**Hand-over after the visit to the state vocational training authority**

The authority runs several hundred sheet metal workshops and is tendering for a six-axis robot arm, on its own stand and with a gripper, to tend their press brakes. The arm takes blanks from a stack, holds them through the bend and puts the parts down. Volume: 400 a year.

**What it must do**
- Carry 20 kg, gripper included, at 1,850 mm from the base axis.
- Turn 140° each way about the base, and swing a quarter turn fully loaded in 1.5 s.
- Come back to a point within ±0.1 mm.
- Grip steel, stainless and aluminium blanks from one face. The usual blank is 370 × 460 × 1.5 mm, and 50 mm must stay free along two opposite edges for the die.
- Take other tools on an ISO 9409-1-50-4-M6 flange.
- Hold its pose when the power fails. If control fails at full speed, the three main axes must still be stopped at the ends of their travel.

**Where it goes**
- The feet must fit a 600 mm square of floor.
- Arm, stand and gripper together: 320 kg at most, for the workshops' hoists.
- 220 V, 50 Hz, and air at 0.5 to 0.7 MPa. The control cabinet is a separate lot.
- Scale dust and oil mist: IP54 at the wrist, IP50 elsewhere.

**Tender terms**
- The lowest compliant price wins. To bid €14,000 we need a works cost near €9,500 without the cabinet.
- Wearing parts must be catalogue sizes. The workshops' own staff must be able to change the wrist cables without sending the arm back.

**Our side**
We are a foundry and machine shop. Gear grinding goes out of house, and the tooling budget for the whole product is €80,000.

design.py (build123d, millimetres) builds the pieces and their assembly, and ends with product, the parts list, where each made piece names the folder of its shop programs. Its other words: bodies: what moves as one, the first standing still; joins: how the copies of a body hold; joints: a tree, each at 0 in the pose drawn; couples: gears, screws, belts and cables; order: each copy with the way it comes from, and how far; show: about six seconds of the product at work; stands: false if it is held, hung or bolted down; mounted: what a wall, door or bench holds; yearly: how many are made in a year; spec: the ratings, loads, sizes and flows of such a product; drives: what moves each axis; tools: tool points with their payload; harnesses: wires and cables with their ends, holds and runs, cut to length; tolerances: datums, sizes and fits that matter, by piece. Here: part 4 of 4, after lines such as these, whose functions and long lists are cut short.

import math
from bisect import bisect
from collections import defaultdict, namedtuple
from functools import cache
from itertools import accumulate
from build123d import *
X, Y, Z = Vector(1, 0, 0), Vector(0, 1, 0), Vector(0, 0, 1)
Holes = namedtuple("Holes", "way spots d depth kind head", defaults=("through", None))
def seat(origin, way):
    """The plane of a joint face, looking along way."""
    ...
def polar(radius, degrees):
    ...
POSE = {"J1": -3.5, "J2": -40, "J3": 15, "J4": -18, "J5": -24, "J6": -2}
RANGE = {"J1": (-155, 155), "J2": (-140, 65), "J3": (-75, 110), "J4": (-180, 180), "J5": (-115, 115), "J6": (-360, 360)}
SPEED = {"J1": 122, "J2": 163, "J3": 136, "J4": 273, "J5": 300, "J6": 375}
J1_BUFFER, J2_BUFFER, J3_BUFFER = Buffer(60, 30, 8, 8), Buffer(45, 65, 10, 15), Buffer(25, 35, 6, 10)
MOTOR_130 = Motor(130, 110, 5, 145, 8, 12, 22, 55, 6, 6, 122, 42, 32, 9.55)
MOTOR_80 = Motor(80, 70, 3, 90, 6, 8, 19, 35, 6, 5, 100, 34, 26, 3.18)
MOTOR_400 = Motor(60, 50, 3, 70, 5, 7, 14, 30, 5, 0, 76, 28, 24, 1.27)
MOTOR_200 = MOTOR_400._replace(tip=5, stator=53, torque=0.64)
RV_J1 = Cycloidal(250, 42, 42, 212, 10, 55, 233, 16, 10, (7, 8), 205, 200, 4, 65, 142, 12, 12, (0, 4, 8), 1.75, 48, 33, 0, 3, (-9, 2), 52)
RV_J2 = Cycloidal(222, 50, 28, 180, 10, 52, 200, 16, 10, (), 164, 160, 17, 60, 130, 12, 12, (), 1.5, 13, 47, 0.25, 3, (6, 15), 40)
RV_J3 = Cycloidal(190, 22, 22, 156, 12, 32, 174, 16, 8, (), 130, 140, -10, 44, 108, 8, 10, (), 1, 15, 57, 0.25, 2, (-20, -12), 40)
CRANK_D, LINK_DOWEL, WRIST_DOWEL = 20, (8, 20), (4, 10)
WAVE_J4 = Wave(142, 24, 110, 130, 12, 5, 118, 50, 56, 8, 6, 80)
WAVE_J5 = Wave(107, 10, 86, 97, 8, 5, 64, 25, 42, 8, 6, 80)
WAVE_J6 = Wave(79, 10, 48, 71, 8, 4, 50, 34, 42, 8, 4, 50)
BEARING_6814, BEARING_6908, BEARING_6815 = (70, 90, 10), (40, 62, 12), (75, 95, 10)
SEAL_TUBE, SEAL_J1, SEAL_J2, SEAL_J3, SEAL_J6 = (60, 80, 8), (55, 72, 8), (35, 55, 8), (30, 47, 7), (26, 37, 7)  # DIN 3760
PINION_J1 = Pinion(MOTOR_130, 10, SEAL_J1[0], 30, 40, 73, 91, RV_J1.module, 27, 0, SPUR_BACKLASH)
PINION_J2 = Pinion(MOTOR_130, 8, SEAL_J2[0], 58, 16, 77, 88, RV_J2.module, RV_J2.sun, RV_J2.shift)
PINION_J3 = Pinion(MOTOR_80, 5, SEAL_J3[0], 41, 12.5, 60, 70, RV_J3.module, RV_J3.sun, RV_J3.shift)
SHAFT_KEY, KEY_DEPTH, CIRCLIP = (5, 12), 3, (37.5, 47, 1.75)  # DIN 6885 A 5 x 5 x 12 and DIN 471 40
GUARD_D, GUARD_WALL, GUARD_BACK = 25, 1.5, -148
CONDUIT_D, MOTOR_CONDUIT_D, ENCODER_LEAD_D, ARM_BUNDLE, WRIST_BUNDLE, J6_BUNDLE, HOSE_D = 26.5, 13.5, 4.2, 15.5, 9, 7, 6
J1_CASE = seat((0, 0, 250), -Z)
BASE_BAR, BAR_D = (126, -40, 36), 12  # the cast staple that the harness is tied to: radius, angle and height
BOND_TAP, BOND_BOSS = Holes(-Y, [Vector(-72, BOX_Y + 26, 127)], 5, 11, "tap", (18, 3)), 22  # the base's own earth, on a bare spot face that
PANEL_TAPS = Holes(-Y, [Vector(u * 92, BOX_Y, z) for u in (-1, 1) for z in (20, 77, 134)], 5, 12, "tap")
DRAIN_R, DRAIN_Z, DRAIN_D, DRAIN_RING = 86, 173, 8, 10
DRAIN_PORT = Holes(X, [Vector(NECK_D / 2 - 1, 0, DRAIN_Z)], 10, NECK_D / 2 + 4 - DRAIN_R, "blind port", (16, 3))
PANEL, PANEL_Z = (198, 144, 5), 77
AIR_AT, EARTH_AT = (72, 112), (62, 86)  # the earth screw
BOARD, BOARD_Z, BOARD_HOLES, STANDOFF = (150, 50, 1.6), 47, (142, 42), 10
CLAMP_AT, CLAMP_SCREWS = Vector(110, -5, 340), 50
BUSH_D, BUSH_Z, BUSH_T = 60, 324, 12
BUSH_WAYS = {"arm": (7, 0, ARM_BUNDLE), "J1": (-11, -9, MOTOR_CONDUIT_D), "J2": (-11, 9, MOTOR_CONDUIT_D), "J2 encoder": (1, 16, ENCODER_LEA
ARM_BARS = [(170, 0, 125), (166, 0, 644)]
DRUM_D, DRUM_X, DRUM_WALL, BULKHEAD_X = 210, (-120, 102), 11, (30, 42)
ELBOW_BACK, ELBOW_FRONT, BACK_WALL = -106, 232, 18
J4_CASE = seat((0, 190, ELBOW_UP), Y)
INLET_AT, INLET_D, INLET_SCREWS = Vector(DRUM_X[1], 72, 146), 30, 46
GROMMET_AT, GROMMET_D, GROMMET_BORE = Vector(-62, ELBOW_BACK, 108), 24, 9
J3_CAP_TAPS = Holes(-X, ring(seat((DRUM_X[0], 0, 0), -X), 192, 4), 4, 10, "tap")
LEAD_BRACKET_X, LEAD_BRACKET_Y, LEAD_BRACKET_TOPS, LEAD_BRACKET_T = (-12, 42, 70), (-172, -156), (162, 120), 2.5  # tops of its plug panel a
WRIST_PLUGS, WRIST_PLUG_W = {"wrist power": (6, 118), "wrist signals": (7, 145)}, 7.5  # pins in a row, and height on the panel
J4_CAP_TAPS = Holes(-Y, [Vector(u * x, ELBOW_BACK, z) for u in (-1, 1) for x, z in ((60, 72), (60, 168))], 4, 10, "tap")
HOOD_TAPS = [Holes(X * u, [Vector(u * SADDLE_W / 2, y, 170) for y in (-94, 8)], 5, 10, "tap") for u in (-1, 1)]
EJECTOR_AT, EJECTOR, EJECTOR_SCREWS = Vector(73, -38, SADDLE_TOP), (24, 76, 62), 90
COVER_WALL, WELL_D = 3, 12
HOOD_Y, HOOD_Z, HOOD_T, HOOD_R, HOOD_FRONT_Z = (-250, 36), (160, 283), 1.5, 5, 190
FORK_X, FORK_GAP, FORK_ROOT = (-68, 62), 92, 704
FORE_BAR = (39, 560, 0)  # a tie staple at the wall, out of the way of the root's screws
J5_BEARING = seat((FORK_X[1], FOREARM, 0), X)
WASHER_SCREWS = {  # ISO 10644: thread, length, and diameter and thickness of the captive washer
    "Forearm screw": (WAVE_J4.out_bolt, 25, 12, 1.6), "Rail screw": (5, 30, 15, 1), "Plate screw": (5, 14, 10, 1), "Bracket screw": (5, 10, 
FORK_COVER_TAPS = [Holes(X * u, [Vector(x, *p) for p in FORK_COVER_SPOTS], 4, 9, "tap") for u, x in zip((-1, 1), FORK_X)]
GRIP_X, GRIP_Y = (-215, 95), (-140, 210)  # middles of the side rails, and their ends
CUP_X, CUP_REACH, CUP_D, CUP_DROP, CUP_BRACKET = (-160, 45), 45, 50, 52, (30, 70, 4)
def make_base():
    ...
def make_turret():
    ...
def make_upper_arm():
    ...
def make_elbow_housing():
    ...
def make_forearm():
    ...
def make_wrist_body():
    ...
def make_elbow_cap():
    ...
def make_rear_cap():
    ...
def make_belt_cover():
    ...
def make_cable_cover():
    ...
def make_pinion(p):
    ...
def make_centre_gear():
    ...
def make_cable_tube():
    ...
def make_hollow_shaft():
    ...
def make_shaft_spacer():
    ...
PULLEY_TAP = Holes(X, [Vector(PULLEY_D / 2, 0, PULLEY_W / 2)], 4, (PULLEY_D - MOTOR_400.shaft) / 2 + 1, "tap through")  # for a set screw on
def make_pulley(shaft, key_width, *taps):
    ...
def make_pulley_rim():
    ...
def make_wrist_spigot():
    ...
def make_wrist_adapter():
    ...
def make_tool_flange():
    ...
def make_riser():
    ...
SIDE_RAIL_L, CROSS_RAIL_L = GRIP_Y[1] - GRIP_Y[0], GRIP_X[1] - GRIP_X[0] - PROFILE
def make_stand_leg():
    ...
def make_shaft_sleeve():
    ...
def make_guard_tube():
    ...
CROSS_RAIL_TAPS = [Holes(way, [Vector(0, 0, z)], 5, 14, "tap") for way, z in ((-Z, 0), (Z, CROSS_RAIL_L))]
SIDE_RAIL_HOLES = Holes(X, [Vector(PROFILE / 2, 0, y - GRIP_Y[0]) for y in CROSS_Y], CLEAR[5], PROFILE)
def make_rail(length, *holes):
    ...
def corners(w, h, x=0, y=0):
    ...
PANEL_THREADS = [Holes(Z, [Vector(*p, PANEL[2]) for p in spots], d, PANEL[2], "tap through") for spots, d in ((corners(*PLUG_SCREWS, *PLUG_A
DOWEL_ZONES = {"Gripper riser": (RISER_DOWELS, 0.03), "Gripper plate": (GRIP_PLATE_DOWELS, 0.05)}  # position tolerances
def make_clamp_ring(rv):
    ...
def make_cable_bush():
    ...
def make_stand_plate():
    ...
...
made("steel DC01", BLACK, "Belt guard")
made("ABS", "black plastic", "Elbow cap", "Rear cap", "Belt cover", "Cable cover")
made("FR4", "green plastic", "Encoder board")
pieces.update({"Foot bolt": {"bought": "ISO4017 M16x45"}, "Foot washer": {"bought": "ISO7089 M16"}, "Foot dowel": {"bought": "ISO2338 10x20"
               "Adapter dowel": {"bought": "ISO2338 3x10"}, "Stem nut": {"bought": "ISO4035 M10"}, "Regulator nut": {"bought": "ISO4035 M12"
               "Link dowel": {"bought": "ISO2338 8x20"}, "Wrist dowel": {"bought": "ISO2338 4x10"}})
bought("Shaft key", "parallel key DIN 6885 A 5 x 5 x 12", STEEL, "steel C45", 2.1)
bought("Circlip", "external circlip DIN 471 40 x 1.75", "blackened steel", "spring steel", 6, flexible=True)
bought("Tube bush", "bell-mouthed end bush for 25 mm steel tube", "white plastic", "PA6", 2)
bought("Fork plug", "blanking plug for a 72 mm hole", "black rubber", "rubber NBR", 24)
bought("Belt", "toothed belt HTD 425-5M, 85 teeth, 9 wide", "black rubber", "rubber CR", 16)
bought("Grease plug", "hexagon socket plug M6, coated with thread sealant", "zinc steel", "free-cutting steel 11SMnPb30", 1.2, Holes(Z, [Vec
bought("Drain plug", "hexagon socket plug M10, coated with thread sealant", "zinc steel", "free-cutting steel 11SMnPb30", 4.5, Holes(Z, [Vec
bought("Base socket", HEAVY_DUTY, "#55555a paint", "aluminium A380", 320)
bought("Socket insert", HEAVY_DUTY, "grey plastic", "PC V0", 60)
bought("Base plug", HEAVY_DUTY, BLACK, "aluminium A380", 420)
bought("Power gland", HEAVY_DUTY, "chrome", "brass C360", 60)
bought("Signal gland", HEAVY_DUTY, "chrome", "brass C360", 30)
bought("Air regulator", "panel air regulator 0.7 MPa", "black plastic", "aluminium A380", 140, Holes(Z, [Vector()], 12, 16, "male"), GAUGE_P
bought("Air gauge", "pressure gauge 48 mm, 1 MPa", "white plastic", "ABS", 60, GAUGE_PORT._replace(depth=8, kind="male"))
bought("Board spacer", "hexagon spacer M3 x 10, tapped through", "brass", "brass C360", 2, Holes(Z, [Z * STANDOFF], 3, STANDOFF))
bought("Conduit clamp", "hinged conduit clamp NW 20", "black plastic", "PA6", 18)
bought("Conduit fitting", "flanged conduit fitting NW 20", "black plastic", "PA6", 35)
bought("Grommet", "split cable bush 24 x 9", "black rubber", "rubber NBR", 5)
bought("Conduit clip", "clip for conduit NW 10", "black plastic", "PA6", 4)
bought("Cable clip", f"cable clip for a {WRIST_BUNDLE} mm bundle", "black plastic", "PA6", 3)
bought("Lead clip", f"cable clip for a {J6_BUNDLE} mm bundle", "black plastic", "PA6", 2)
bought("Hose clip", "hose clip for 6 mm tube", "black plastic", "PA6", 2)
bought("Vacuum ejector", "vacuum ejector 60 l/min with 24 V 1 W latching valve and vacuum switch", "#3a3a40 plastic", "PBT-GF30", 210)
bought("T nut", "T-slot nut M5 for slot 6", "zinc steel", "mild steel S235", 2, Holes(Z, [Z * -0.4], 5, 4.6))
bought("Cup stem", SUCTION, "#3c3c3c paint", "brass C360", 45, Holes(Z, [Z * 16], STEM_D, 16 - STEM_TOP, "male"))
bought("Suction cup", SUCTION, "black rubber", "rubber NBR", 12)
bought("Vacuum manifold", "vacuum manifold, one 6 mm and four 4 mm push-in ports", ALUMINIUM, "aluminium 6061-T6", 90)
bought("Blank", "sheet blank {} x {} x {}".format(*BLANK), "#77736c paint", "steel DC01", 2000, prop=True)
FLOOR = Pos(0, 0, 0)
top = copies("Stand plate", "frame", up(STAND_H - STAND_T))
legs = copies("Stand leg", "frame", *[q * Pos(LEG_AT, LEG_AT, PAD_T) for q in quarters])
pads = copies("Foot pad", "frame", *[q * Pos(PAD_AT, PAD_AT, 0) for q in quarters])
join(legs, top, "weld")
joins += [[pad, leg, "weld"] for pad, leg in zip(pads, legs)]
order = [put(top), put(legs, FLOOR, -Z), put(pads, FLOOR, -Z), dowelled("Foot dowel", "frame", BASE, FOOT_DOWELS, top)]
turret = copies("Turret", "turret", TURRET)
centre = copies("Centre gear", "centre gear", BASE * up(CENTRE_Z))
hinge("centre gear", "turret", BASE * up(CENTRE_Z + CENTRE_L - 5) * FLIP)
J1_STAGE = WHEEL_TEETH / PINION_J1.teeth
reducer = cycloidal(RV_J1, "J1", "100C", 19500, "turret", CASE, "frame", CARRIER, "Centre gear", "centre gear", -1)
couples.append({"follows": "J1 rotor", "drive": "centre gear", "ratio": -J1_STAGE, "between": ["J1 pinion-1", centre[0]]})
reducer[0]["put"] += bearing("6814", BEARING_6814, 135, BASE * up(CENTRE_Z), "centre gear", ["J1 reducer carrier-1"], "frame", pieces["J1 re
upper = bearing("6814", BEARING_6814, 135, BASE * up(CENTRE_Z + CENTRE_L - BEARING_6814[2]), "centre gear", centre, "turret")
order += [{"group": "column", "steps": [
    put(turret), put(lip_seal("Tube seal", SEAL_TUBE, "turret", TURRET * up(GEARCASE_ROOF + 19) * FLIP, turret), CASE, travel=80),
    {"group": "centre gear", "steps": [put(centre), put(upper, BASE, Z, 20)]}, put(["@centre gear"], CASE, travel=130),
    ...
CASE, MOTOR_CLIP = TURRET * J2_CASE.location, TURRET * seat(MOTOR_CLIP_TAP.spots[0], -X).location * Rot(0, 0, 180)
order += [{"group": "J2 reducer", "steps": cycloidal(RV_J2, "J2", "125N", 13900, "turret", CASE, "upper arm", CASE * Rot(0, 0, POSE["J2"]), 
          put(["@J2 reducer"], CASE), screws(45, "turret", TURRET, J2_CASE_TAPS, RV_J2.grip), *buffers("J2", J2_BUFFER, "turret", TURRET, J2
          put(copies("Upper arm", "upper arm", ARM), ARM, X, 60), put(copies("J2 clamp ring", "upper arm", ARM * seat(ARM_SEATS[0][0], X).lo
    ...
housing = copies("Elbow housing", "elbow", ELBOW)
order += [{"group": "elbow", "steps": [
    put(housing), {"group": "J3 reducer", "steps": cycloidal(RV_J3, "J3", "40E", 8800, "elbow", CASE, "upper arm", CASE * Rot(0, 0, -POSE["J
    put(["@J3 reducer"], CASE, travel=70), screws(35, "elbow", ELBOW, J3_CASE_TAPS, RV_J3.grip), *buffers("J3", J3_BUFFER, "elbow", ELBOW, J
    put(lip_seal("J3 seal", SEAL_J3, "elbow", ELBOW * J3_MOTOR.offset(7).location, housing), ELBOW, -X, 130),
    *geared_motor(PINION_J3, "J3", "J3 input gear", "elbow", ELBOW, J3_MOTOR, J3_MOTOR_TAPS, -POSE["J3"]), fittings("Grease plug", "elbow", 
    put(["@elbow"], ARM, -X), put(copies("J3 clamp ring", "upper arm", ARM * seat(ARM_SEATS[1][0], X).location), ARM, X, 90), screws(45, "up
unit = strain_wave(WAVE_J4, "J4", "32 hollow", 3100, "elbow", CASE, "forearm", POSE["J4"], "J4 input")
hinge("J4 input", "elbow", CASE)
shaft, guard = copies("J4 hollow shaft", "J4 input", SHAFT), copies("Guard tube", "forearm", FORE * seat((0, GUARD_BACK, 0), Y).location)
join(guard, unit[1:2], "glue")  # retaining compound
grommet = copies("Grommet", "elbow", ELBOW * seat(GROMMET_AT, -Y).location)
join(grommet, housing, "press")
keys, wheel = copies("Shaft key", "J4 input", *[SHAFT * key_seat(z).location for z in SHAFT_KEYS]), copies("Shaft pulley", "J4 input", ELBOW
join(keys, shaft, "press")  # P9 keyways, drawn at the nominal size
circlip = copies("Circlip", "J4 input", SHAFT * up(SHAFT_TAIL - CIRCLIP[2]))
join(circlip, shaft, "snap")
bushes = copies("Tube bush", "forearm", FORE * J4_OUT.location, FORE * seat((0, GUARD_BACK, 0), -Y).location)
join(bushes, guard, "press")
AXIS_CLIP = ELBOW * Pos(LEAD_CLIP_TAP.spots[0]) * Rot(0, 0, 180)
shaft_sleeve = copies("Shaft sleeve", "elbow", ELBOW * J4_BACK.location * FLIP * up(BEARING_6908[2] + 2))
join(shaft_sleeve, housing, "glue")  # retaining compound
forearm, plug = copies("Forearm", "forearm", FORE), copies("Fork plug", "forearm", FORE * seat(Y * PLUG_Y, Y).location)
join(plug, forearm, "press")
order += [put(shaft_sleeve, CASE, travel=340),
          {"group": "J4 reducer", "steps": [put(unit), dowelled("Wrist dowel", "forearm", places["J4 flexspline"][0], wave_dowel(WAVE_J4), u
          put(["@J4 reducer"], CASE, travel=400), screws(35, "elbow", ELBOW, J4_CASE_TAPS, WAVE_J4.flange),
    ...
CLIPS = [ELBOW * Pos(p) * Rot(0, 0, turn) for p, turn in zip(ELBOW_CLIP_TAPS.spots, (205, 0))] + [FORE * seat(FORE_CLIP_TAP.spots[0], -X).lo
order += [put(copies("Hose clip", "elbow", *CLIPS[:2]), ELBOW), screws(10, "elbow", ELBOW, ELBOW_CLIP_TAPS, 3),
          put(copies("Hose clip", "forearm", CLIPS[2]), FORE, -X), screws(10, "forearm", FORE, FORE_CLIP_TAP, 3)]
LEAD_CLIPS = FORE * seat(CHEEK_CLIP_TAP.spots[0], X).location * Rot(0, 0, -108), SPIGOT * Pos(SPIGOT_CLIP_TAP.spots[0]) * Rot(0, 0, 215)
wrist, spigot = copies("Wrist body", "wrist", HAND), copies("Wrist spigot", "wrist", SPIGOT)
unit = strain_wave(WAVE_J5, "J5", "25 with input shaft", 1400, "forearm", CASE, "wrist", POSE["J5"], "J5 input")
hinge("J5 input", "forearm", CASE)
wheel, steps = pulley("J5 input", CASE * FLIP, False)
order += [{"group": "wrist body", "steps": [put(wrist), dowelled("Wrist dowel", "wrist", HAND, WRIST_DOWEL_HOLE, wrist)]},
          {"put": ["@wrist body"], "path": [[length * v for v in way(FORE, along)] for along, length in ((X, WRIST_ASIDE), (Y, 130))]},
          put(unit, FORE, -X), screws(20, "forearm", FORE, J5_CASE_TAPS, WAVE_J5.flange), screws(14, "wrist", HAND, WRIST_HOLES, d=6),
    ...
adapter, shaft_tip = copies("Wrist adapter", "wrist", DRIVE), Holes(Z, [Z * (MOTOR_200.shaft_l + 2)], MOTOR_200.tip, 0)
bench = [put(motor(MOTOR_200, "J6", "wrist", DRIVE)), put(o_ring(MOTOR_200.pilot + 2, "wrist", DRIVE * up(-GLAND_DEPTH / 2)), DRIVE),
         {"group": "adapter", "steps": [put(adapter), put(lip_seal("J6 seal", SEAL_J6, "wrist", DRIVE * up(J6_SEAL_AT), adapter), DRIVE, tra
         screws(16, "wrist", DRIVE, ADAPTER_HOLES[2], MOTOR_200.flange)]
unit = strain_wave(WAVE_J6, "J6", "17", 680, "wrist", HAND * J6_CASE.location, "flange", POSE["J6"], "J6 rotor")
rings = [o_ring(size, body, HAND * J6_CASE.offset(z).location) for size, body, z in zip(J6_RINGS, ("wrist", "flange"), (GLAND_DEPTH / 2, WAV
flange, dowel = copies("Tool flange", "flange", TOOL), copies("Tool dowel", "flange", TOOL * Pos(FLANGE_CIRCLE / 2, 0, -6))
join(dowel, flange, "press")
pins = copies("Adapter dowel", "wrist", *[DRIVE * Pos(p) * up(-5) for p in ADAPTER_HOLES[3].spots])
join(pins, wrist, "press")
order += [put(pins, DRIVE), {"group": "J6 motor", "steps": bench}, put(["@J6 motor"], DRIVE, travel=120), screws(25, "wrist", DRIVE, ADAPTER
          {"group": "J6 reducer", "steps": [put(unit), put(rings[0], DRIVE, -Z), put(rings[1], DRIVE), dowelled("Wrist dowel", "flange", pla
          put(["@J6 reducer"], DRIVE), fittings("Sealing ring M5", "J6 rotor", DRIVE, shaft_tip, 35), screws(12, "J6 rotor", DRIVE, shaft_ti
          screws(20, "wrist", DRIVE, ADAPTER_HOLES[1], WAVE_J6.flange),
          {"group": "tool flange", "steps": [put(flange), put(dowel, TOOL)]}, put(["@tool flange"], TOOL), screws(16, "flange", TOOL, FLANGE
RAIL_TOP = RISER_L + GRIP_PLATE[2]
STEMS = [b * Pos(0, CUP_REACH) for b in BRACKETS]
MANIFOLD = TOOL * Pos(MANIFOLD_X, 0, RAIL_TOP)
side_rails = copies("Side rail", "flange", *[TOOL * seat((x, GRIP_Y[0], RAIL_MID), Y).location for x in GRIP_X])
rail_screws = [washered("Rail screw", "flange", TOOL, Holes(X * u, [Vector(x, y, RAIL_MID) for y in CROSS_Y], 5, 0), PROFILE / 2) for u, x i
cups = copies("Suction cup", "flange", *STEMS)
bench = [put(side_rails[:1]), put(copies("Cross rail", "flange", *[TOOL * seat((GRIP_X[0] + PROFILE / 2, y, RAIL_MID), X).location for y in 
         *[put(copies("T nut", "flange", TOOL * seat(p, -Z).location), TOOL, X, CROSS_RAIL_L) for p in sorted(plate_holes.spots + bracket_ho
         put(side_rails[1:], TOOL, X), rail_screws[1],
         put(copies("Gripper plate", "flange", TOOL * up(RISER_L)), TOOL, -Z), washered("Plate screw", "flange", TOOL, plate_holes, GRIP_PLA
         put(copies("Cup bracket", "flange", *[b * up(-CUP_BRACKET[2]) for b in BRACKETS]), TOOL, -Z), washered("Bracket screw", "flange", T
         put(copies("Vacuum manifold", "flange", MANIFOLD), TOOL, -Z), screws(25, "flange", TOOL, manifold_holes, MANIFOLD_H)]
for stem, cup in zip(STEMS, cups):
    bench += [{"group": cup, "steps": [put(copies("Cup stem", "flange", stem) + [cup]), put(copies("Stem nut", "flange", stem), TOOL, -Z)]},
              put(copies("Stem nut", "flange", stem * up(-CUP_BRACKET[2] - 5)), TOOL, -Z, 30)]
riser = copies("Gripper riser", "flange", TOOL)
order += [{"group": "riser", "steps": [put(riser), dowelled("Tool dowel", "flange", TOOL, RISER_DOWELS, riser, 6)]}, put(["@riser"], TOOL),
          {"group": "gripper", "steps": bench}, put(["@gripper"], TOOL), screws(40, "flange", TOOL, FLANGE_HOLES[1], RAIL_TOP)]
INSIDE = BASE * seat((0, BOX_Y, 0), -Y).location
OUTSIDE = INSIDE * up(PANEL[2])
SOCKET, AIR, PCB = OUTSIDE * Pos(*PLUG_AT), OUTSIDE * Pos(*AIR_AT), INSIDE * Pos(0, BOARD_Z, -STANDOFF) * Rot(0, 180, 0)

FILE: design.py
GLANDS = [SOCKET * Pos(x, y, SOCKET_BODY[2] + HOOD_BODY[2]) for x, y, _ in GLAND_SPOTS]
spacer_spots = [Vector(*p) for p in corners(*BOARD_HOLES, 0, BOARD_Z)]
connector = [c for part in ("Base socket", "Socket insert", "Base plug") for c in copies(part, "frame", SOCKET)] + copies("Power gland", "frame", GLANDS[0]) + copies("Signal gland", "frame", GLANDS[1])
# The base's earth screw goes in with its lug, straight through the open tunnel, once the harness lies.
order.append(washered("Earth screw", "frame", BASE, BOND_TAP, kind="serrated washer"))
bench = [put(copies("Connector plate", "frame", INSIDE)), put(connector, INSIDE), screws(8, "frame", INSIDE, PANEL_THREADS[0], 4),
         put(copies("Air regulator", "frame", AIR), INSIDE), put(copies("Air gauge", "frame", AIR), INSIDE), put(copies("Regulator nut", "frame", AIR * up(-PANEL[2] - 6)), INSIDE, -Z),
         screws(10, "frame", OUTSIDE, Holes(Z, spacer_spots, 3, 0)), put(copies("Board spacer", "frame", *[INSIDE * Pos(p) * up(-STANDOFF) for p in spacer_spots]), INSIDE, -Z),
         put(copies("Encoder board", "frame", PCB), INSIDE, -Z), screws(6, "frame", INSIDE, Holes(-Z, spacer_spots, 3, 0), STANDOFF + BOARD[2]),
         washered("Earth screw", "frame", INSIDE, Holes(-Z, [Vector(EARTH_AT)], 5, 0), kind="serrated washer")]
bush = copies("Cable bush", "turret", TURRET * up(BUSH_Z))
join(bush, turret, "press")
order += [put(bush, TURRET, Z, 15), put(grommet, ELBOW, -Y, 20), {"group": "connector plate", "steps": bench}, put(["@connector plate"], INSIDE), screws(12, "frame", BASE, PANEL_TAPS, PANEL[2])]

# ---- covers; those of the fork are bedded in liquid gasket, which isn't drawn
hood, trims = copies("Motor hood", "elbow", ELBOW), []
for name in ("Left edge trim", "Right edge trim"):
    bought(name, "clip-on edge trim for 1 to 2 mm sheet, cut to length", "black plastic", "PVC", 3)
    trims += copies(name, "elbow", ELBOW)
join(trims, hood, "clamp")
order += [put(copies("Elbow cap", "elbow", ELBOW * seat((DRUM_X[0], 0, 0), -X).location), ELBOW, -X, 80), screws(10, "elbow", ELBOW, J3_CAP_TAPS, COVER_WALL),
          put(copies("Rear cap", "elbow", ELBOW * seat((0, ELBOW_BACK, 0), -Y).location), ELBOW, -Y), screws(10, "elbow", ELBOW, J4_CAP_TAPS, COVER_WALL),
          {"group": "hood", "steps": [put(hood), put(trims, ELBOW, -Z, 100)]}, put(["@hood"], ELBOW, travel=130), *[screws(10, "elbow", ELBOW, taps, HOOD_T) for taps in HOOD_TAPS]]
for name, x, taps in zip(("Belt cover", "Cable cover"), FORK_X, FORK_COVER_TAPS):
    order += [put(copies(name, "forearm", FORE * seat((x, 0, 0), taps.way).location), FORE, taps.way), screws(10, "forearm", FORE, taps, COVER_WALL)]
blank = copies("Blank", "flange", TOOL * Pos(sum(GRIP_X) / 2, sum(GRIP_Y) / 2, RAIL_TOP + CUP_DROP))
order.append(put(blank, TOOL))

# ---- axes and drives
AXES = [("J1", "frame", "turret", TURRET * up(J1_CASE.origin.Z - 30), Z), ("J2", "turret", "upper arm", ARM * Pos(80, 0, 0), X), ("J3", "upper arm", "elbow", ELBOW * Pos(80, 0, 0), X),
        ("J4", "elbow", "forearm", FORE * Pos(0, J4_CASE.origin.Y + 17, 0), Y), ("J5", "forearm", "wrist", HAND, X), ("J6", "wrist", "flange", TOOL * up(-23), Z)]
inner_joints, joints[:] = joints[:], []
for axis, on, moves, frame, along in AXES:
    hinge(axis, on, frame, along, moves, range=[end - POSE[axis] for end in RANGE[axis]])
joints += inner_joints

GEARING = {  # motor, its copy, ratio, efficiency, the reducer's rated and peak torque in N m
    "J1": (MOTOR_130, 1, J1_STAGE * ratio_of(RV_J1), 0.7, 980, 2450), "J2": (MOTOR_130, 2, ratio_of(RV_J2), 0.85, 1225, 3060), "J3": (MOTOR_80, 1, ratio_of(RV_J3), 0.85, 412, 1030),
    "J4": (MOTOR_400, 1, WAVE_J4.ratio, 0.7, 153, 395), "J5": (MOTOR_400, 2, WAVE_J5.ratio, 0.7, 82, 178), "J6": (MOTOR_200, 1, WAVE_J6.ratio, 0.67, 21, 44)}
drives = [{"joint": axis, "by": [f"{MOTOR_NAMES[m][0]} {part}-{k}" for part in ("stator", "rotor")], "rated": int(min(m.torque * ratio * eta, steady)), "peak": int(min(3 * m.torque * ratio * eta, limit)),
           "speed": SPEED[axis], "brake": True} for axis, (m, k, ratio, eta, steady, limit) in GEARING.items()]

# ================================================================ wiring
# The cabinet, which is left out, holds the mains breaker, the six drivers with their overcurrent trips, the fused 24 V supply, the brake relays and the two-channel stop that cuts them. It feeds the base socket with:
#   U, V, W of each driver, 220 V: 10 A for J1 and J2, 5.5 A for J3, 2.6 A for J4 and J5, 1.5 A for J6, three times that for seconds -> each motor's power plug, with its own earth
#   24 V from each brake relay, 0.9 A at most -> the same plug
#   5 V, 0.15 A and an RS-485 pair from each driver -> screened socket lead -> encoder board -> each encoder's screened cable; the board adds 3.6 V, 0.1 mA from its cells,
#     through a resistor and a capacitor for each encoder
#   each screen runs on a contact of its own from pin 7, the encoder's frame, to its driver, where it is earthed
#   24 V, 0.1 A, one output and one input of the I/O module -> valve and vacuum switch of the ejector
# Air at 0.6 MPa goes from the regulator to the ejector, and vacuum from there through the manifold to the four cups.
MOTOR_WIRES = {1: (1.5, 10, 0.9), 2: (1.5, 10, 0.9), 3: (0.75, 5.5, 0.5), 4: (0.34, 2.6, 0.3), 5: (0.34, 2.6, 0.3), 6: (0.25, 1.5, 0.3)}  # mm2, phase amps, brake amps
ENCODER_CORES = [("5V_{}", "red", 0.15), ("GND", "black", 0.15), ("SDP{}", "blue", 0), ("SDN{}", "violet", 0), ("VBAT{}", "brown", 0), ("GND", "white", 0), ("SCREEN{}", "grey", 0)]  # pins 1 to 7; grey is the sleeved drain
SOCKET_CORES, PAIR_CORES = (0, 1, 2, 3, 6), ((0, 1), (2, 3, 6), (4, 5))
ENCODER_LEAD, ENCODER_PAIR = ("6x0.14 screened twisted pair robot cable", ENCODER_LEAD_D), ("2x0.14 screened twisted pair robot cable", 2.6)


def encoder_pins(n):
    """Nets and D-sub pins of encoder n."""
    return [(net.format(n), pin) for pin, (net, *_) in enumerate(ENCODER_CORES, 7 * n - 6)]


def socket_pins(n):
    """Nets and pins of encoder n, the same on the board's header and in the base socket's signal modules."""
    return [(ENCODER_CORES[core][0].format(n), pin) for core, pin in zip(SOCKET_CORES, [*range(4 * n - 3, 4 * n + 1), 24 + n])]


def power_wires(n, start, first, stop, last):
    """Phases, earth and brake of motor n, on the pins that follow first and last."""
    size, amps, brake = MOTOR_WIRES[n]
    cores = [(f"U{n}", size, "red", amps), (f"V{n}", size, "white", amps), (f"W{n}", size, "black", amps), ("PE", size, "green-yellow", 0), (f"BRK{n}", 0.25, "brown", brake), (f"BRK{n}_0V", 0.25, "blue", brake)]
    return [[net, f"{start}.{first + i}", f"{stop}.{last + i}", f"{mm2} mm2 {colour} PTFE flex", load] for i, (net, mm2, colour, load) in enumerate(cores, 1)]


def encoder_cable(kind, d, n, cores, start, first_pins, stop, last_pins):
    return {"kind": kind, "d": d, "from": start, "to": stop, "cores": [[ENCODER_CORES[k][0].format(n), str(a), str(b), *ENCODER_CORES[k][1:]] for k, a, b in zip(cores, first_pins, last_pins)]}


def end(on, by, frame, at, out, row=None, **more):
    return {"on": on, "by": by, "at": point(frame, at), "out": way(frame, out), **({"row": way(frame, row)} if row else {}), **more}


def hold(frame, at, along, **by):
    return {**by, "at": point(frame, at), "along": way(frame, along)}


def run(cover, *via):
    return {"via": list(via), "cover": cover}


VALVE = ELBOW * Pos(EJECTOR_AT)
CONTACTS = {str(k + 1): point(SOCKET, 5.5 * (k // 4) - 47, 7 * (k % 4) - 10.5, -8) for k in range(42)}  # 41 and 42 are the frame's earth terminals
SIGNAL_CONTACTS = {str(k + 1): point(SOCKET, 4.8 * (k // 6) + 26, 4.8 * (k % 6) - 12, -8) for k in range(31)}
ends = {"power": end("Socket insert-1", "ferrule", SOCKET, (-19, 0, -8), -Z, X, amps=16, pins=CONTACTS), "encoders": {"board": "Encoder board-1", "ref": "J1"},
        "bond": end("Earth screw-1", "ring M5", BASE, BOND_TAP.spots[0], X, BOND_TAP.way),
        "earth": end("Earth screw-2", "ring M5", INSIDE, (*EARTH_AT, 0), -X, -Z), "air": end("Air regulator-1", "fitting", AIR, (0, 0, -16), -Z),
        "valve": end("Vacuum ejector-1", "M8 4", VALVE, (EJECTOR[0] / 2, -16, 36), X), "supply": end("Vacuum ejector-1", "fitting", VALVE, (EJECTOR[0] / 2, -16, 18), X)}
wires = [["PE", f"power.{pin}", f"{lug}.1", "2.5 mm2 green-yellow flex"] for pin, lug in ((41, "earth"), (42, "bond"))]
cables = [{"kind": "black PU hose 6x4", "d": HOSE_D, "from": "air", "to": "supply"},
          {"kind": "4x0.14 robot cable", "d": 4, "from": "power", "to": "valve",
           "cores": [[net, str(37 + k), str(1 + k), colour, 0.1] for k, (net, colour) in enumerate((("+24V", "brown"), ("GRIP", "white"), ("0V", "blue"), ("HELD", "black")))]}]

# The wrist harness, which wears first, parts from the arm's at two plug pairs under the rear cap.
wrist_ends, wrist_wires, wrist_cables = {}, [], []
for name, (pins, z) in WRIST_PLUGS.items():
    for side, out, other in ((ends, -X, "Wrist"), (wrist_ends, X, "Arm")):
        side[name] = end("Lead bracket-1", f"Micro-Fit 2x{pins}", ELBOW, (LEAD_BRACKET_X[0], sum(LEAD_BRACKET_Y) / 2, z), out, Z, mates=f"{other}.{name}")

for n, (m, k, *_) in enumerate(GEARING.values(), 1):
    name, motor_ends = MOTOR_NAMES[m][0], ends if n < 5 else wrist_ends
    frame, (power_at, encoder_at) = places[f"{name} stator"][k - 1], motor_sockets(m)
    if m is MOTOR_130:
        more = {"exit": way(TURRET, X if n == 1 else (1, -1, 0)), "keyed": "by length and a numbered sleeve"}
        ends[f"p{n}"], ends[f"e{n}"] = end(f"{name} stator-{k}", "M23 6", frame, power_at, Y, **more), end(f"{name} encoder-{k}", "M17 7", frame, encoder_at, Y, **more)
    else:
        more = {"after": ("@J5 motor", "@J6 reducer")[n - 5]} if n >= 5 else {}
        motor_ends[f"p{n}"] = end(f"{name} encoder-{k}", "Mini-Fit 2x3" if n == 3 else "Micro-Fit 2x3", frame, power_at, Y, X, **more)
        motor_ends[f"e{n}"] = end(f"{name} encoder-{k}", "Micro-Fit 2x4", frame, encoder_at, Y, X, **more)
    power, signals = ((f"p{n}", 0), (f"e{n}", range(1, 8))) if n < 5 else (("wrist power", 6 * (n - 5)), ("wrist signals", range(7 * n - 34, 7 * n - 27)))
    wires += power_wires(n, "power", 6 * (n - 1), *power)
    cables.append(encoder_cable(*ENCODER_LEAD, n, range(7), "encoders", [pin for _, pin in encoder_pins(n)], *signals))
    if n >= 5:  # J6's encoder has three thin screened pairs, which bear J5's bends; at each plug their screens are spliced onto the one drain
        wrist_wires += power_wires(n, *power, f"p{n}", 0)
        kind, groups = (ENCODER_LEAD, [range(7)]) if n == 5 else (ENCODER_PAIR, PAIR_CORES)
        wrist_cables += [encoder_cable(*kind, n, cores, signals[0], [signals[1][i] for i in cores], f"e{n}", [i + 1 for i in cores]) for cores in groups]

# J1 winds and unwinds a loose spiral round its axis. This lies greased and without a cover in the base, so that the stretch in the cable tube turns with the turret.
J1_COIL = [point(BASE, *polar(r, 90 * k), z) for k, (r, z) in enumerate(((122, 26), (134, 12), (128, 12), (100, 12), (80, 14), (66, 30), (36, 90), (0, 185)))]
holds = {"base": hold(BASE * Rot(0, 0, BASE_BAR[1]), (BASE_BAR[0] - 16, 0, BASE_BAR[2]), Vector(polar(1, 100)), tie="Base-1"), "turret": hold(TURRET, (0, 0, 260), Z), "arch": hold(TURRET, (53, 2, 367), X),
         **{name: hold(TURRET, (x, y, BUSH_Z + BUSH_T / 2), Z, by="Cable bush-1") for name, (x, y, _) in BUSH_WAYS.items()},
         "shoulder": hold(MOTOR_CLIP, clip_at(MOTOR_CONDUIT_D), Y, by="Conduit clip-1"), "clamp": hold(TURRET, CLAMP_AT + Z * CLAMP_H, X, by="Conduit clamp-1"),
         "arm foot": hold(ARM, Vector(ARM_BARS[0]) + X * 19, Z, tie="Upper arm-1"), "arm head": hold(ARM, Vector(ARM_BARS[1]) + Vector(19, 0, 7), Z, tie="Upper arm-1"),
         "lines": hold(ELBOW, INLET_AT + X * 120, -X), "inlet": hold(ELBOW, INLET_AT + X * (FITTING_L - 10), -X, by="Conduit fitting-1"),
         "elbow": hold(ELBOW, (15, 72, 146), -X), "bush": hold(ELBOW, GROMMET_AT + Y * 3, -Y, by="Grommet-1")}
CONDUIT, MOTOR_CONDUIT, SLEEVE, BRAID = "conduit 20", "conduit 10", "sleeve", "braid"
runs = [run(BRAID, "power", 270, "base"), run(BRAID, "encoders", 215, "base"), ["air", 245, point(BASE, 45, -140, 70), "base"], ["power", 135, "earth"], ["power", 150, "bond"],
        ["base", 1250, *J1_COIL, "turret"], *[["turret", 73, name] for name in BUSH_WAYS],
        run(MOTOR_CONDUIT, "J1", 190, point(TURRET, -24, 18, 410), "shoulder"),
        run(MOTOR_CONDUIT, "shoulder", 290, point(TURRET, -32, 10, 545), point(TURRET, -30, -70, 490), "p1"),
        ["shoulder", 260, point(TURRET, -30, 10, 565), point(TURRET, -35, -60, 555), "e1"],
        run(MOTOR_CONDUIT, "J2", 220, point(TURRET, -34, 55, 378), "p2"), ["J2 encoder", 298, point(TURRET, -34, 60, 396), point(TURRET, -110, 100, 385), "e2"],
        run(SLEEVE, "arm", 70, "arch"), run(CONDUIT, "arch", 59, "clamp"),
        run(CONDUIT, "clamp", 422, point(TURRET, 200, 25, 372), point(ARM, 222, 0, -20), "arm foot"), run(CONDUIT, "arm foot", 531, point(ARM, 190, 0, 380), "arm head"),
        run(CONDUIT, "arm head", 305, point(ARM, 215, 0, 728), point(ARM, 282, 15, 810), "lines"), run(CONDUIT, "lines", 75, "inlet"),
        ["lines", 205, point(ELBOW, 185, 10, 205), "valve"], ["lines", 215, point(ELBOW, 165, 0, 190), "supply"],
        run(BRAID, "inlet", 135, "elbow"),
        run(BRAID, "elbow", 340, point(ELBOW, -50, 62, 110), point(ELBOW, -80, 66, 35), point(ELBOW, -130, 74, 15), "p3"),
        ["elbow", 350, point(ELBOW, -46, 76, 105), point(ELBOW, -75, 74, 25), point(ELBOW, -130, 74, -8), "e3"],
        run(SLEEVE, "elbow", 180, point(ELBOW, -40, 36, 138), point(ELBOW, -62, 8, 175), "p4"), ["elbow", 215, point(ELBOW, -40, 28, 136), point(ELBOW, -66, -4, 175), "e4"],
        run(BRAID, "elbow", 235, point(ELBOW, -55, 25, 122), "bush"), run(SLEEVE, "bush", 85, "wrist power"), ["bush", 98, "wrist signals"]]

# J4 twists the wrist's leads, which lie loose, along 700 mm of its axis; J5 winds and unwinds a flat coil of one turn under the cable cover.
SPIRAL = [point(FORE, J5_BEARING.from_local_coords((*polar(r, 90 * k), z))) for k, (r, z) in enumerate(((46, 8), (44, 8), (40, 8), (34, 8), (28, 8)), -1)]
wrist_harness = {"name": "Wrist", "after": "Hose clip-3", "ends": wrist_ends, "wires": wrist_wires, "cables": wrist_cables,
                 "holds": {"axis": hold(AXIS_CLIP, clip_at(WRIST_BUNDLE), Y, by="Cable clip-1"), "fork": hold(FORE, Vector(FORE_BAR) - X * 9.5, Y, tie="Forearm-1"),
                           **{name: hold(clip, clip_at(J6_BUNDLE), Y, by=f"Lead clip-{k}", after="@J6 reducer") for k, (name, clip) in enumerate(zip(("cheek", "spigot"), LEAD_CLIPS), 1)}},
                 "runs": [run(SLEEVE, "wrist power", 135, point(ELBOW, 36, -178, 112), point(ELBOW, 18, -198, 102), "axis"), ["wrist signals", 150, point(ELBOW, 34, -184, 130), point(ELBOW, 12, -203, 108), "axis"],
                          ["axis", 726, *[point(FORE, 0, y, 0) for y in range(GUARD_BACK + 50, 300, 100)], "fork"], run(BRAID, "fork", 68, "p5"), ["fork", 64, "e5"],
                          run(BRAID, "fork", 185, point(FORE, 40, 625, -36), point(FORE, 70, 665, -20), "cheek"), run(BRAID, "cheek", 338, *SPIRAL, "spigot"), run(SLEEVE, "spigot", 52, "p6"), ["spigot", 48, "e6"]]}

socket_leads = {"name": "Socket leads", "after": "Encoder board-1", "runs": [["board", 110, "socket"]], "wires": [["VBAT", "board.31", "socket.31", "0.14 mm2 brown flex"]],
                "cables": [encoder_cable("4x0.14 screened twisted pair cable", 3.6, n, SOCKET_CORES, "board", pins, "socket", pins) for n in MOTOR_WIRES for pins in [[pin for _, pin in socket_pins(n)]]],
                "ends": {"board": {"board": "Encoder board-1", "ref": "J2"}, "socket": end("Socket insert-1", "ferrule", SOCKET, (38, 0, -8), -Z, X, pins=SIGNAL_CONTACTS)}}
vacuum = {"name": "Vacuum line", "cables": [{"kind": "black PU hose 6x4", "d": HOSE_D, "from": "ejector", "to": "manifold"}], "after": "@connector plate",
          "ends": {"ejector": end("Vacuum ejector-1", "fitting", VALVE, (4, -EJECTOR[1] / 2, 22), -Y), "manifold": end("Vacuum manifold-1", "fitting", MANIFOLD, MANIFOLD_INLET.origin, MANIFOLD_INLET.z_dir)},
          "holds": {f"clip {k + 1}": hold(clip, clip_at(HOSE_D), Y, by=f"Hose clip-{k + 1}") for k, clip in enumerate(CLIPS)},
          "runs": [["ejector", 300, point(ELBOW, 55, -160, 205), point(ELBOW, -35, -165, 200), "clip 1", 390, point(ELBOW, -160, -10, 262), point(ELBOW, -60, 100, 200),
                    "clip 2", 430, point(ELBOW, -45, 350, 215), "clip 3", 840, point(FORE, -105, 675, 70), point(FORE, -135, 815, 110), "manifold"]]}
cup_lines = []
for k, (stem, (u, v), length) in enumerate(zip(STEMS, corners(2, 2), (110, 185, 175, 230))):
    cup_lines.append({"name": f"Cup line {k + 1}", "after": "Stem nut-8", "runs": [["manifold", length, f"cup {k + 1}"]], "cables": [{"kind": "black PU hose 4x2.5", "d": 4, "from": "manifold", "to": f"cup {k + 1}"}],
                      "ends": {"manifold": end("Vacuum manifold-1", "fitting", MANIFOLD, (18 * u, 14 * v, -MANIFOLD_H / 2), X * u), f"cup {k + 1}": end(f"Cup stem-{k + 1}", "fitting", stem, (0, 0, STEM_TOP), -Z)}})
harnesses = [{"name": "Arm", "after": "Hose clip-3", "ends": ends, "holds": holds, "runs": runs, "wires": wires, "cables": cables}, wrist_harness, socket_leads, vacuum, *cup_lines]


def placed(name, piece):
    return [place * piece for place in places[name]]


if __name__ == "__main__":
    assembly = Compound(children=[
        *placed("Stand plate", make_stand_plate()),  # Stand plate
        *placed("Stand leg", make_stand_leg()),  # Stand leg
        *placed("Foot pad", make_foot_pad()),  # Foot pad
        *placed("Foot dowel", make_dowel(10, 20)),  # Foot dowel
        *placed("Turret", make_turret()),  # Turret
        *placed("Centre gear", make_centre_gear()),  # Centre gear
        *placed("J1 reducer case", make_reducer_case(RV_J1)),  # J1 reducer case
        *placed("J1 reducer carrier", make_reducer_carrier(RV_J1)),  # J1 reducer carrier
        *placed("J1 reducer crank", make_reducer_crank(RV_J1)),  # J1 reducer crank
        *placed("O ring 208.4", make_o_ring(208.4)),  # O ring 208.4
        *placed("O ring 62", make_o_ring(62)),  # O ring 62
        *placed("J1 reducer bearing inner", make_bearing_ring(BEARING_6814, False)),  # J1 reducer bearing inner
        *placed("J1 reducer bearing outer", make_bearing_ring(BEARING_6814, True)),  # J1 reducer bearing outer
        *placed("Bearing 6814 inner", make_bearing_ring(BEARING_6814, False)),  # Bearing 6814 inner
        *placed("Bearing 6814 outer", make_bearing_ring(BEARING_6814, True)),  # Bearing 6814 outer
        *placed("Tube seal", make_lip_seal(SEAL_TUBE)),  # Tube seal
        *placed("Screw M10x60", make_screw(10, 60)),  # Screw M10x60
        *placed("Cable tube", make_cable_tube()),  # Cable tube
        *placed("Screw M5x16", make_screw(5, 16)),  # Screw M5x16
        *placed("Base", make_base()),  # Base
        *placed("Link dowel", make_dowel(*LINK_DOWEL)),  # Link dowel
        *placed("J1 buffer stud", make_buffer_stud(J1_BUFFER)),  # J1 buffer stud
        *placed("J1 buffer pad", make_buffer_pad(J1_BUFFER)),  # J1 buffer pad
        *placed("J2 buffer stud", make_buffer_stud(J2_BUFFER)),  # J2 buffer stud
        *placed("J2 buffer pad", make_buffer_pad(J2_BUFFER)),  # J2 buffer pad
        *placed("J3 buffer stud", make_buffer_stud(J3_BUFFER)),  # J3 buffer stud
        *placed("J3 buffer pad", make_buffer_pad(J3_BUFFER)),  # J3 buffer pad
        *placed("O ring 10", make_o_ring(DRAIN_RING)),  # O ring 10
        *placed("Drain plug", make_set_screw(DRAIN_PORT.d, 10)),  # Drain plug
        *placed("Earth screw", make_washer_screw(*WASHER_SCREWS["Earth screw"])),  # Earth screw
        *placed("Screw M12x40", make_screw(12, 40)),  # Screw M12x40
        *placed("Foot washer", make_ring(17, 30, 3)),  # Foot washer
        *placed("Foot bolt", make_foot_bolt()),  # Foot bolt
        *placed("J1 seal", make_lip_seal(SEAL_J1)),  # J1 seal
        *placed("Motor 2kW stator", make_motor_stator(MOTOR_130)),  # Motor 2kW stator
        *placed("Motor 2kW brake", make_motor_brake(MOTOR_130)),  # Motor 2kW brake
        *placed("Motor 2kW encoder", make_motor_encoder(MOTOR_130)),  # Motor 2kW encoder
        *placed("Motor 2kW rotor", make_motor_rotor(MOTOR_130)),  # Motor 2kW rotor
        *placed("O ring 112", make_o_ring(112)),  # O ring 112
        *placed("J1 pinion", make_pinion(PINION_J1)),  # J1 pinion
        *placed("Sealing ring M6", make_ring(6.2, 10, 1)),  # Sealing ring M6
        *placed("Screw M6x50", make_screw(6, 50)),  # Screw M6x50
        *placed("Screw M8x25", make_screw(8, 25)),  # Screw M8x25
        *placed("Grease plug", make_set_screw(6, 7)),  # Grease plug
        *placed("Conduit clamp", make_conduit_clamp()),  # Conduit clamp
        *placed("Screw M6x16", make_screw(6, 16)),  # Screw M6x16
        *placed("J2 reducer case", make_reducer_case(RV_J2)),  # J2 reducer case
        *placed("J2 reducer carrier", make_reducer_carrier(RV_J2)),  # J2 reducer carrier
        *placed("J2 reducer crank", make_reducer_crank(RV_J2)),  # J2 reducer crank
        *placed("O ring 176.4", make_o_ring(176.4)),  # O ring 176.4
        *placed("Screw M10x45", make_screw(10, 45)),  # Screw M10x45
        *placed("Upper arm", make_upper_arm()),  # Upper arm
        *placed("J2 clamp ring", make_clamp_ring(RV_J2)),  # J2 clamp ring
        *placed("J3 clamp ring", make_clamp_ring(RV_J3)),  # J3 clamp ring
        *placed("Screw M12x45", make_screw(12, 45)),  # Screw M12x45
        *placed("J2 seal", make_lip_seal(SEAL_J2)),  # J2 seal
        *placed("J2 input gear", make_pinion(PINION_J2)),  # J2 input gear
        *placed("Conduit clip", make_clip(MOTOR_CONDUIT_D)),  # Conduit clip
        *placed("Cable bush", make_cable_bush()),  # Cable bush
        *placed("Screw M4x10", make_screw(4, 10)),  # Screw M4x10
        *placed("Elbow housing", make_elbow_housing()),  # Elbow housing
        *placed("J3 reducer case", make_reducer_case(RV_J3)),  # J3 reducer case
        *placed("J3 reducer carrier", make_reducer_carrier(RV_J3)),  # J3 reducer carrier
        *placed("J3 reducer crank", make_reducer_crank(RV_J3)),  # J3 reducer crank
        *placed("O ring 152.4", make_o_ring(152.4)),  # O ring 152.4
        *placed("Screw M8x35", make_screw(8, 35)),  # Screw M8x35
        *placed("J3 seal", make_lip_seal(SEAL_J3)),  # J3 seal
        *placed("Motor 1kW stator", make_motor_stator(MOTOR_80)),  # Motor 1kW stator
        *placed("Motor 1kW brake", make_motor_brake(MOTOR_80)),  # Motor 1kW brake
        *placed("Motor 1kW encoder", make_motor_encoder(MOTOR_80)),  # Motor 1kW encoder
        *placed("Motor 1kW rotor", make_motor_rotor(MOTOR_80)),  # Motor 1kW rotor
        *placed("O ring 72", make_o_ring(72)),  # O ring 72
        *placed("J3 input gear", make_pinion(PINION_J3)),  # J3 input gear
        *placed("Sealing ring M5", make_ring(5.2, 9, 1)),  # Sealing ring M5
        *placed("Screw M5x50", make_screw(5, 50)),  # Screw M5x50
        *placed("Screw M6x20", make_screw(6, 20)),  # Screw M6x20
        *placed("J4 circular spline", make_wave_case(WAVE_J4)),  # J4 circular spline
        *placed("J4 flexspline", make_wave_output(WAVE_J4)),  # J4 flexspline
        *placed("J4 wave generator", make_wave_generator(WAVE_J4)),  # J4 wave generator
        *placed("J4 hollow shaft", make_hollow_shaft()),  # J4 hollow shaft
        *placed("Guard tube", make_guard_tube()),  # Guard tube
        *placed("Grommet", make_grommet()),  # Grommet
        *placed("Shaft pulley", make_pulley(BEARING_6908[0], SHAFT_KEY[0])),  # Shaft pulley
        *placed("Shaft key", make_key()),  # Shaft key
        *placed("Circlip", make_circlip()),  # Circlip
        *placed("Tube bush", make_tube_bush()),  # Tube bush
        *placed("Lead bracket", make_lead_bracket()),  # Lead bracket
        *placed("Cable clip", make_clip(WRIST_BUNDLE)),  # Cable clip
        *placed("Wrist dowel", make_dowel(*WRIST_DOWEL)),  # Wrist dowel
        *placed("Pulley rim", make_pulley_rim()),  # Pulley rim
        *placed("Shaft sleeve", make_shaft_sleeve()),  # Shaft sleeve
        *placed("Screw M5x35", make_screw(5, 35)),  # Screw M5x35
        *placed("Bearing 6908 inner", make_bearing_ring(BEARING_6908, False)),  # Bearing 6908 inner
        *placed("Bearing 6908 outer", make_bearing_ring(BEARING_6908, True)),  # Bearing 6908 outer
        *placed("Bearing retainer", make_bearing_retainer()),  # Bearing retainer
        *placed("Shaft spacer", make_shaft_spacer()),  # Shaft spacer
        *placed("Tension plate", make_tension_plate()),  # Tension plate
        *placed("Motor 400W stator", make_motor_stator(MOTOR_400)),  # Motor 400W stator
        *placed("Motor 400W brake", make_motor_brake(MOTOR_400)),  # Motor 400W brake
        *placed("Motor 400W encoder", make_motor_encoder(MOTOR_400)),  # Motor 400W encoder
        *placed("Motor 400W rotor", make_motor_rotor(MOTOR_400)),  # Motor 400W rotor
        *placed("Screw M5x12", make_screw(5, 12)),  # Screw M5x12
        *placed("Pulley", make_pulley(MOTOR_400.shaft, MOTOR_400.key, PULLEY_TAP)),  # Pulley
        *placed("Set screw M4x12", make_set_screw(4, 12)),  # Set screw M4x12
        *placed("Belt", make_belt()),  # Belt
        *placed("Belt guard", make_belt_guard()),  # Belt guard
        *placed("Conduit fitting", make_conduit_fitting()),  # Conduit fitting
        *placed("Vacuum ejector", make_ejector()),  # Vacuum ejector
        *placed("Forearm", make_forearm()),  # Forearm
        *placed("Forearm screw", make_washer_screw(*WASHER_SCREWS["Forearm screw"])),  # Forearm screw
        *placed("Fork plug", make_fork_plug()),  # Fork plug
        *placed("Lead clip", make_clip(J6_BUNDLE)),  # Lead clip
        *placed("Hose clip", make_clip(HOSE_D)),  # Hose clip
        *placed("Wrist body", make_wrist_body()),  # Wrist body
        *placed("Wrist spigot", make_wrist_spigot()),  # Wrist spigot
        *placed("Bearing 6815 inner", make_bearing_ring(BEARING_6815, False)),  # Bearing 6815 inner
        *placed("Bearing 6815 outer", make_bearing_ring(BEARING_6815, True)),  # Bearing 6815 outer
        *placed("J5 circular spline", make_wave_case(WAVE_J5)),  # J5 circular spline
        *placed("J5 flexspline", make_wave_output(WAVE_J5)),  # J5 flexspline
        *placed("J5 wave generator", make_wave_generator(WAVE_J5)),  # J5 wave generator
        *placed("Screw M5x20", make_screw(5, 20)),  # Screw M5x20
        *placed("Screw M6x14", make_screw(6, 14)),  # Screw M6x14
        *placed("Motor 200W stator", make_motor_stator(MOTOR_200)),  # Motor 200W stator
        *placed("Motor 200W brake", make_motor_brake(MOTOR_200)),  # Motor 200W brake
        *placed("Motor 200W encoder", make_motor_encoder(MOTOR_200)),  # Motor 200W encoder
        *placed("Motor 200W rotor", make_motor_rotor(MOTOR_200)),  # Motor 200W rotor
        *placed("O ring 52", make_o_ring(52)),  # O ring 52
        *placed("Wrist adapter", make_wrist_adapter()),  # Wrist adapter
        *placed("J6 seal", make_lip_seal(SEAL_J6)),  # J6 seal
        *placed("J6 circular spline", make_wave_case(WAVE_J6)),  # J6 circular spline
        *placed("J6 flexspline", make_wave_output(WAVE_J6)),  # J6 flexspline
        *placed("J6 wave generator", make_wave_generator(WAVE_J6)),  # J6 wave generator
        *placed("O ring 24", make_o_ring(24)),  # O ring 24

        *placed("Tool flange", make_tool_flange()),  # Tool flange
        *placed("Tool dowel", make_dowel(6, 12)),  # Tool dowel
        *placed("Adapter dowel", make_dowel(3, 10)),  # Adapter dowel
        *placed("Screw M4x25", make_screw(4, 25)),  # Screw M4x25
        *placed("Screw M4x20", make_screw(4, 20)),  # Screw M4x20
        *placed("Screw M4x16", make_screw(4, 16)),  # Screw M4x16
        *placed("Side rail", make_rail(SIDE_RAIL_L, SIDE_RAIL_HOLES)),  # Side rail
        *placed("Rail screw", make_washer_screw(*WASHER_SCREWS["Rail screw"])),  # Rail screw
        *placed("Suction cup", make_cup()),  # Suction cup
        *placed("Cross rail", make_rail(CROSS_RAIL_L, *CROSS_RAIL_TAPS)),  # Cross rail
        *placed("T nut", make_t_nut()),  # T nut
        *placed("Gripper plate", make_gripper_plate()),  # Gripper plate
        *placed("Bracket screw", make_washer_screw(*WASHER_SCREWS["Bracket screw"])),  # Bracket screw
        *placed("Plate screw", make_washer_screw(*WASHER_SCREWS["Plate screw"])),  # Plate screw
        *placed("Cup bracket", make_cup_bracket()),  # Cup bracket
        *placed("Screw M5x10", make_screw(5, 10)),  # Screw M5x10
        *placed("Vacuum manifold", make_manifold()),  # Vacuum manifold
        *placed("Screw M5x25", make_screw(5, 25)),  # Screw M5x25
        *placed("Cup stem", make_cup_stem()),  # Cup stem
        *placed("Stem nut", make_nut(10, 16, 5)),  # Stem nut
        *placed("Gripper riser", make_riser()),  # Gripper riser
        *placed("Screw M6x40", make_screw(6, 40)),  # Screw M6x40
        *placed("Base socket", make_base_socket()),  # Base socket
        *placed("Socket insert", make_socket_insert()),  # Socket insert
        *placed("Base plug", make_base_plug()),  # Base plug
        *placed("Power gland", make_gland(GLAND_SPOTS[0][2])),  # Power gland
        *placed("Signal gland", make_gland(GLAND_SPOTS[1][2])),  # Signal gland
        *placed("Connector plate", make_connector_plate()),  # Connector plate
        *placed("Screw M4x8", make_screw(4, 8)),  # Screw M4x8
        *placed("Air regulator", make_regulator()),  # Air regulator
        *placed("Air gauge", make_gauge()),  # Air gauge
        *placed("Regulator nut", make_nut(12, 18, 6)),  # Regulator nut
        *placed("Screw M3x10", make_screw(3, 10)),  # Screw M3x10
        *placed("Board spacer", make_nut(3, 5.5, STANDOFF)),  # Board spacer
        *placed("Encoder board", make_encoder_board()),  # Encoder board
        *placed("Screw M3x6", make_screw(3, 6)),  # Screw M3x6
        *placed("Motor hood", make_hood()),  # Motor hood
        *placed("Left edge trim", make_edge_trim(-1)),  # Left edge trim
        *placed("Right edge trim", make_edge_trim(1)),  # Right edge trim
        *placed("Elbow cap", make_elbow_cap()),  # Elbow cap
        *placed("Rear cap", make_rear_cap()),  # Rear cap
        *placed("Belt cover", make_belt_cover()),  # Belt cover
        *placed("Cable cover", make_cable_cover()),  # Cable cover
        *placed("Blank", make_blank()),  # Blank
    ])

product = {
    "name": "Six-axis press brake tending arm",
    "yearly": 400,
    "pieces": pieces,
    "bodies": dict(bodies),
    "joins": joins,
    "joints": joints,
    "couples": couples,
    "drives": drives,
    "tools": [{"on": "Tool flange-1", "at": point(TOOL, 0, 0, 0), "payload_kg": 20}],
    "harnesses": harnesses,
    "order": order,
    "tolerances": {name: {"features": [{"at": point(FLOOR, p - holes.way * holes.depth / 2), "d": holes.d, "position": zone} for p in holes.spots]}
                   for name, (holes, zone) in DOWEL_ZONES.items()},
    "stands": False,
    "mounted": pads,
    "spec": {"grams": 230000 + 44400 + 3000, "mates": [["Tool flange-1", "PCD 50"]]},
    "show": [
        {"move": {"J2": 25, "J3": -15, "J4": -POSE["J4"], "J5": -53, "J6": -POSE["J6"]}, "seconds": 1},
        {"move": {"J1": -85, "J2": 30, "J3": -35, "J5": -38}, "seconds": 1.2},
        {"move": {"J2": 10, "J3": -15, "J5": -38}, "seconds": 0.8},
        {"move": {"J2": 8, "J3": -3, "J5": -3}, "seconds": 1},
        {"move": {"J1": 75, "J2": 30, "J3": -10, "J4": 100, "J5": -30, "J6": 180}, "seconds": 1.8},
        {"move": {axis: 0 for axis in POSE}, "seconds": 1.2}],
}
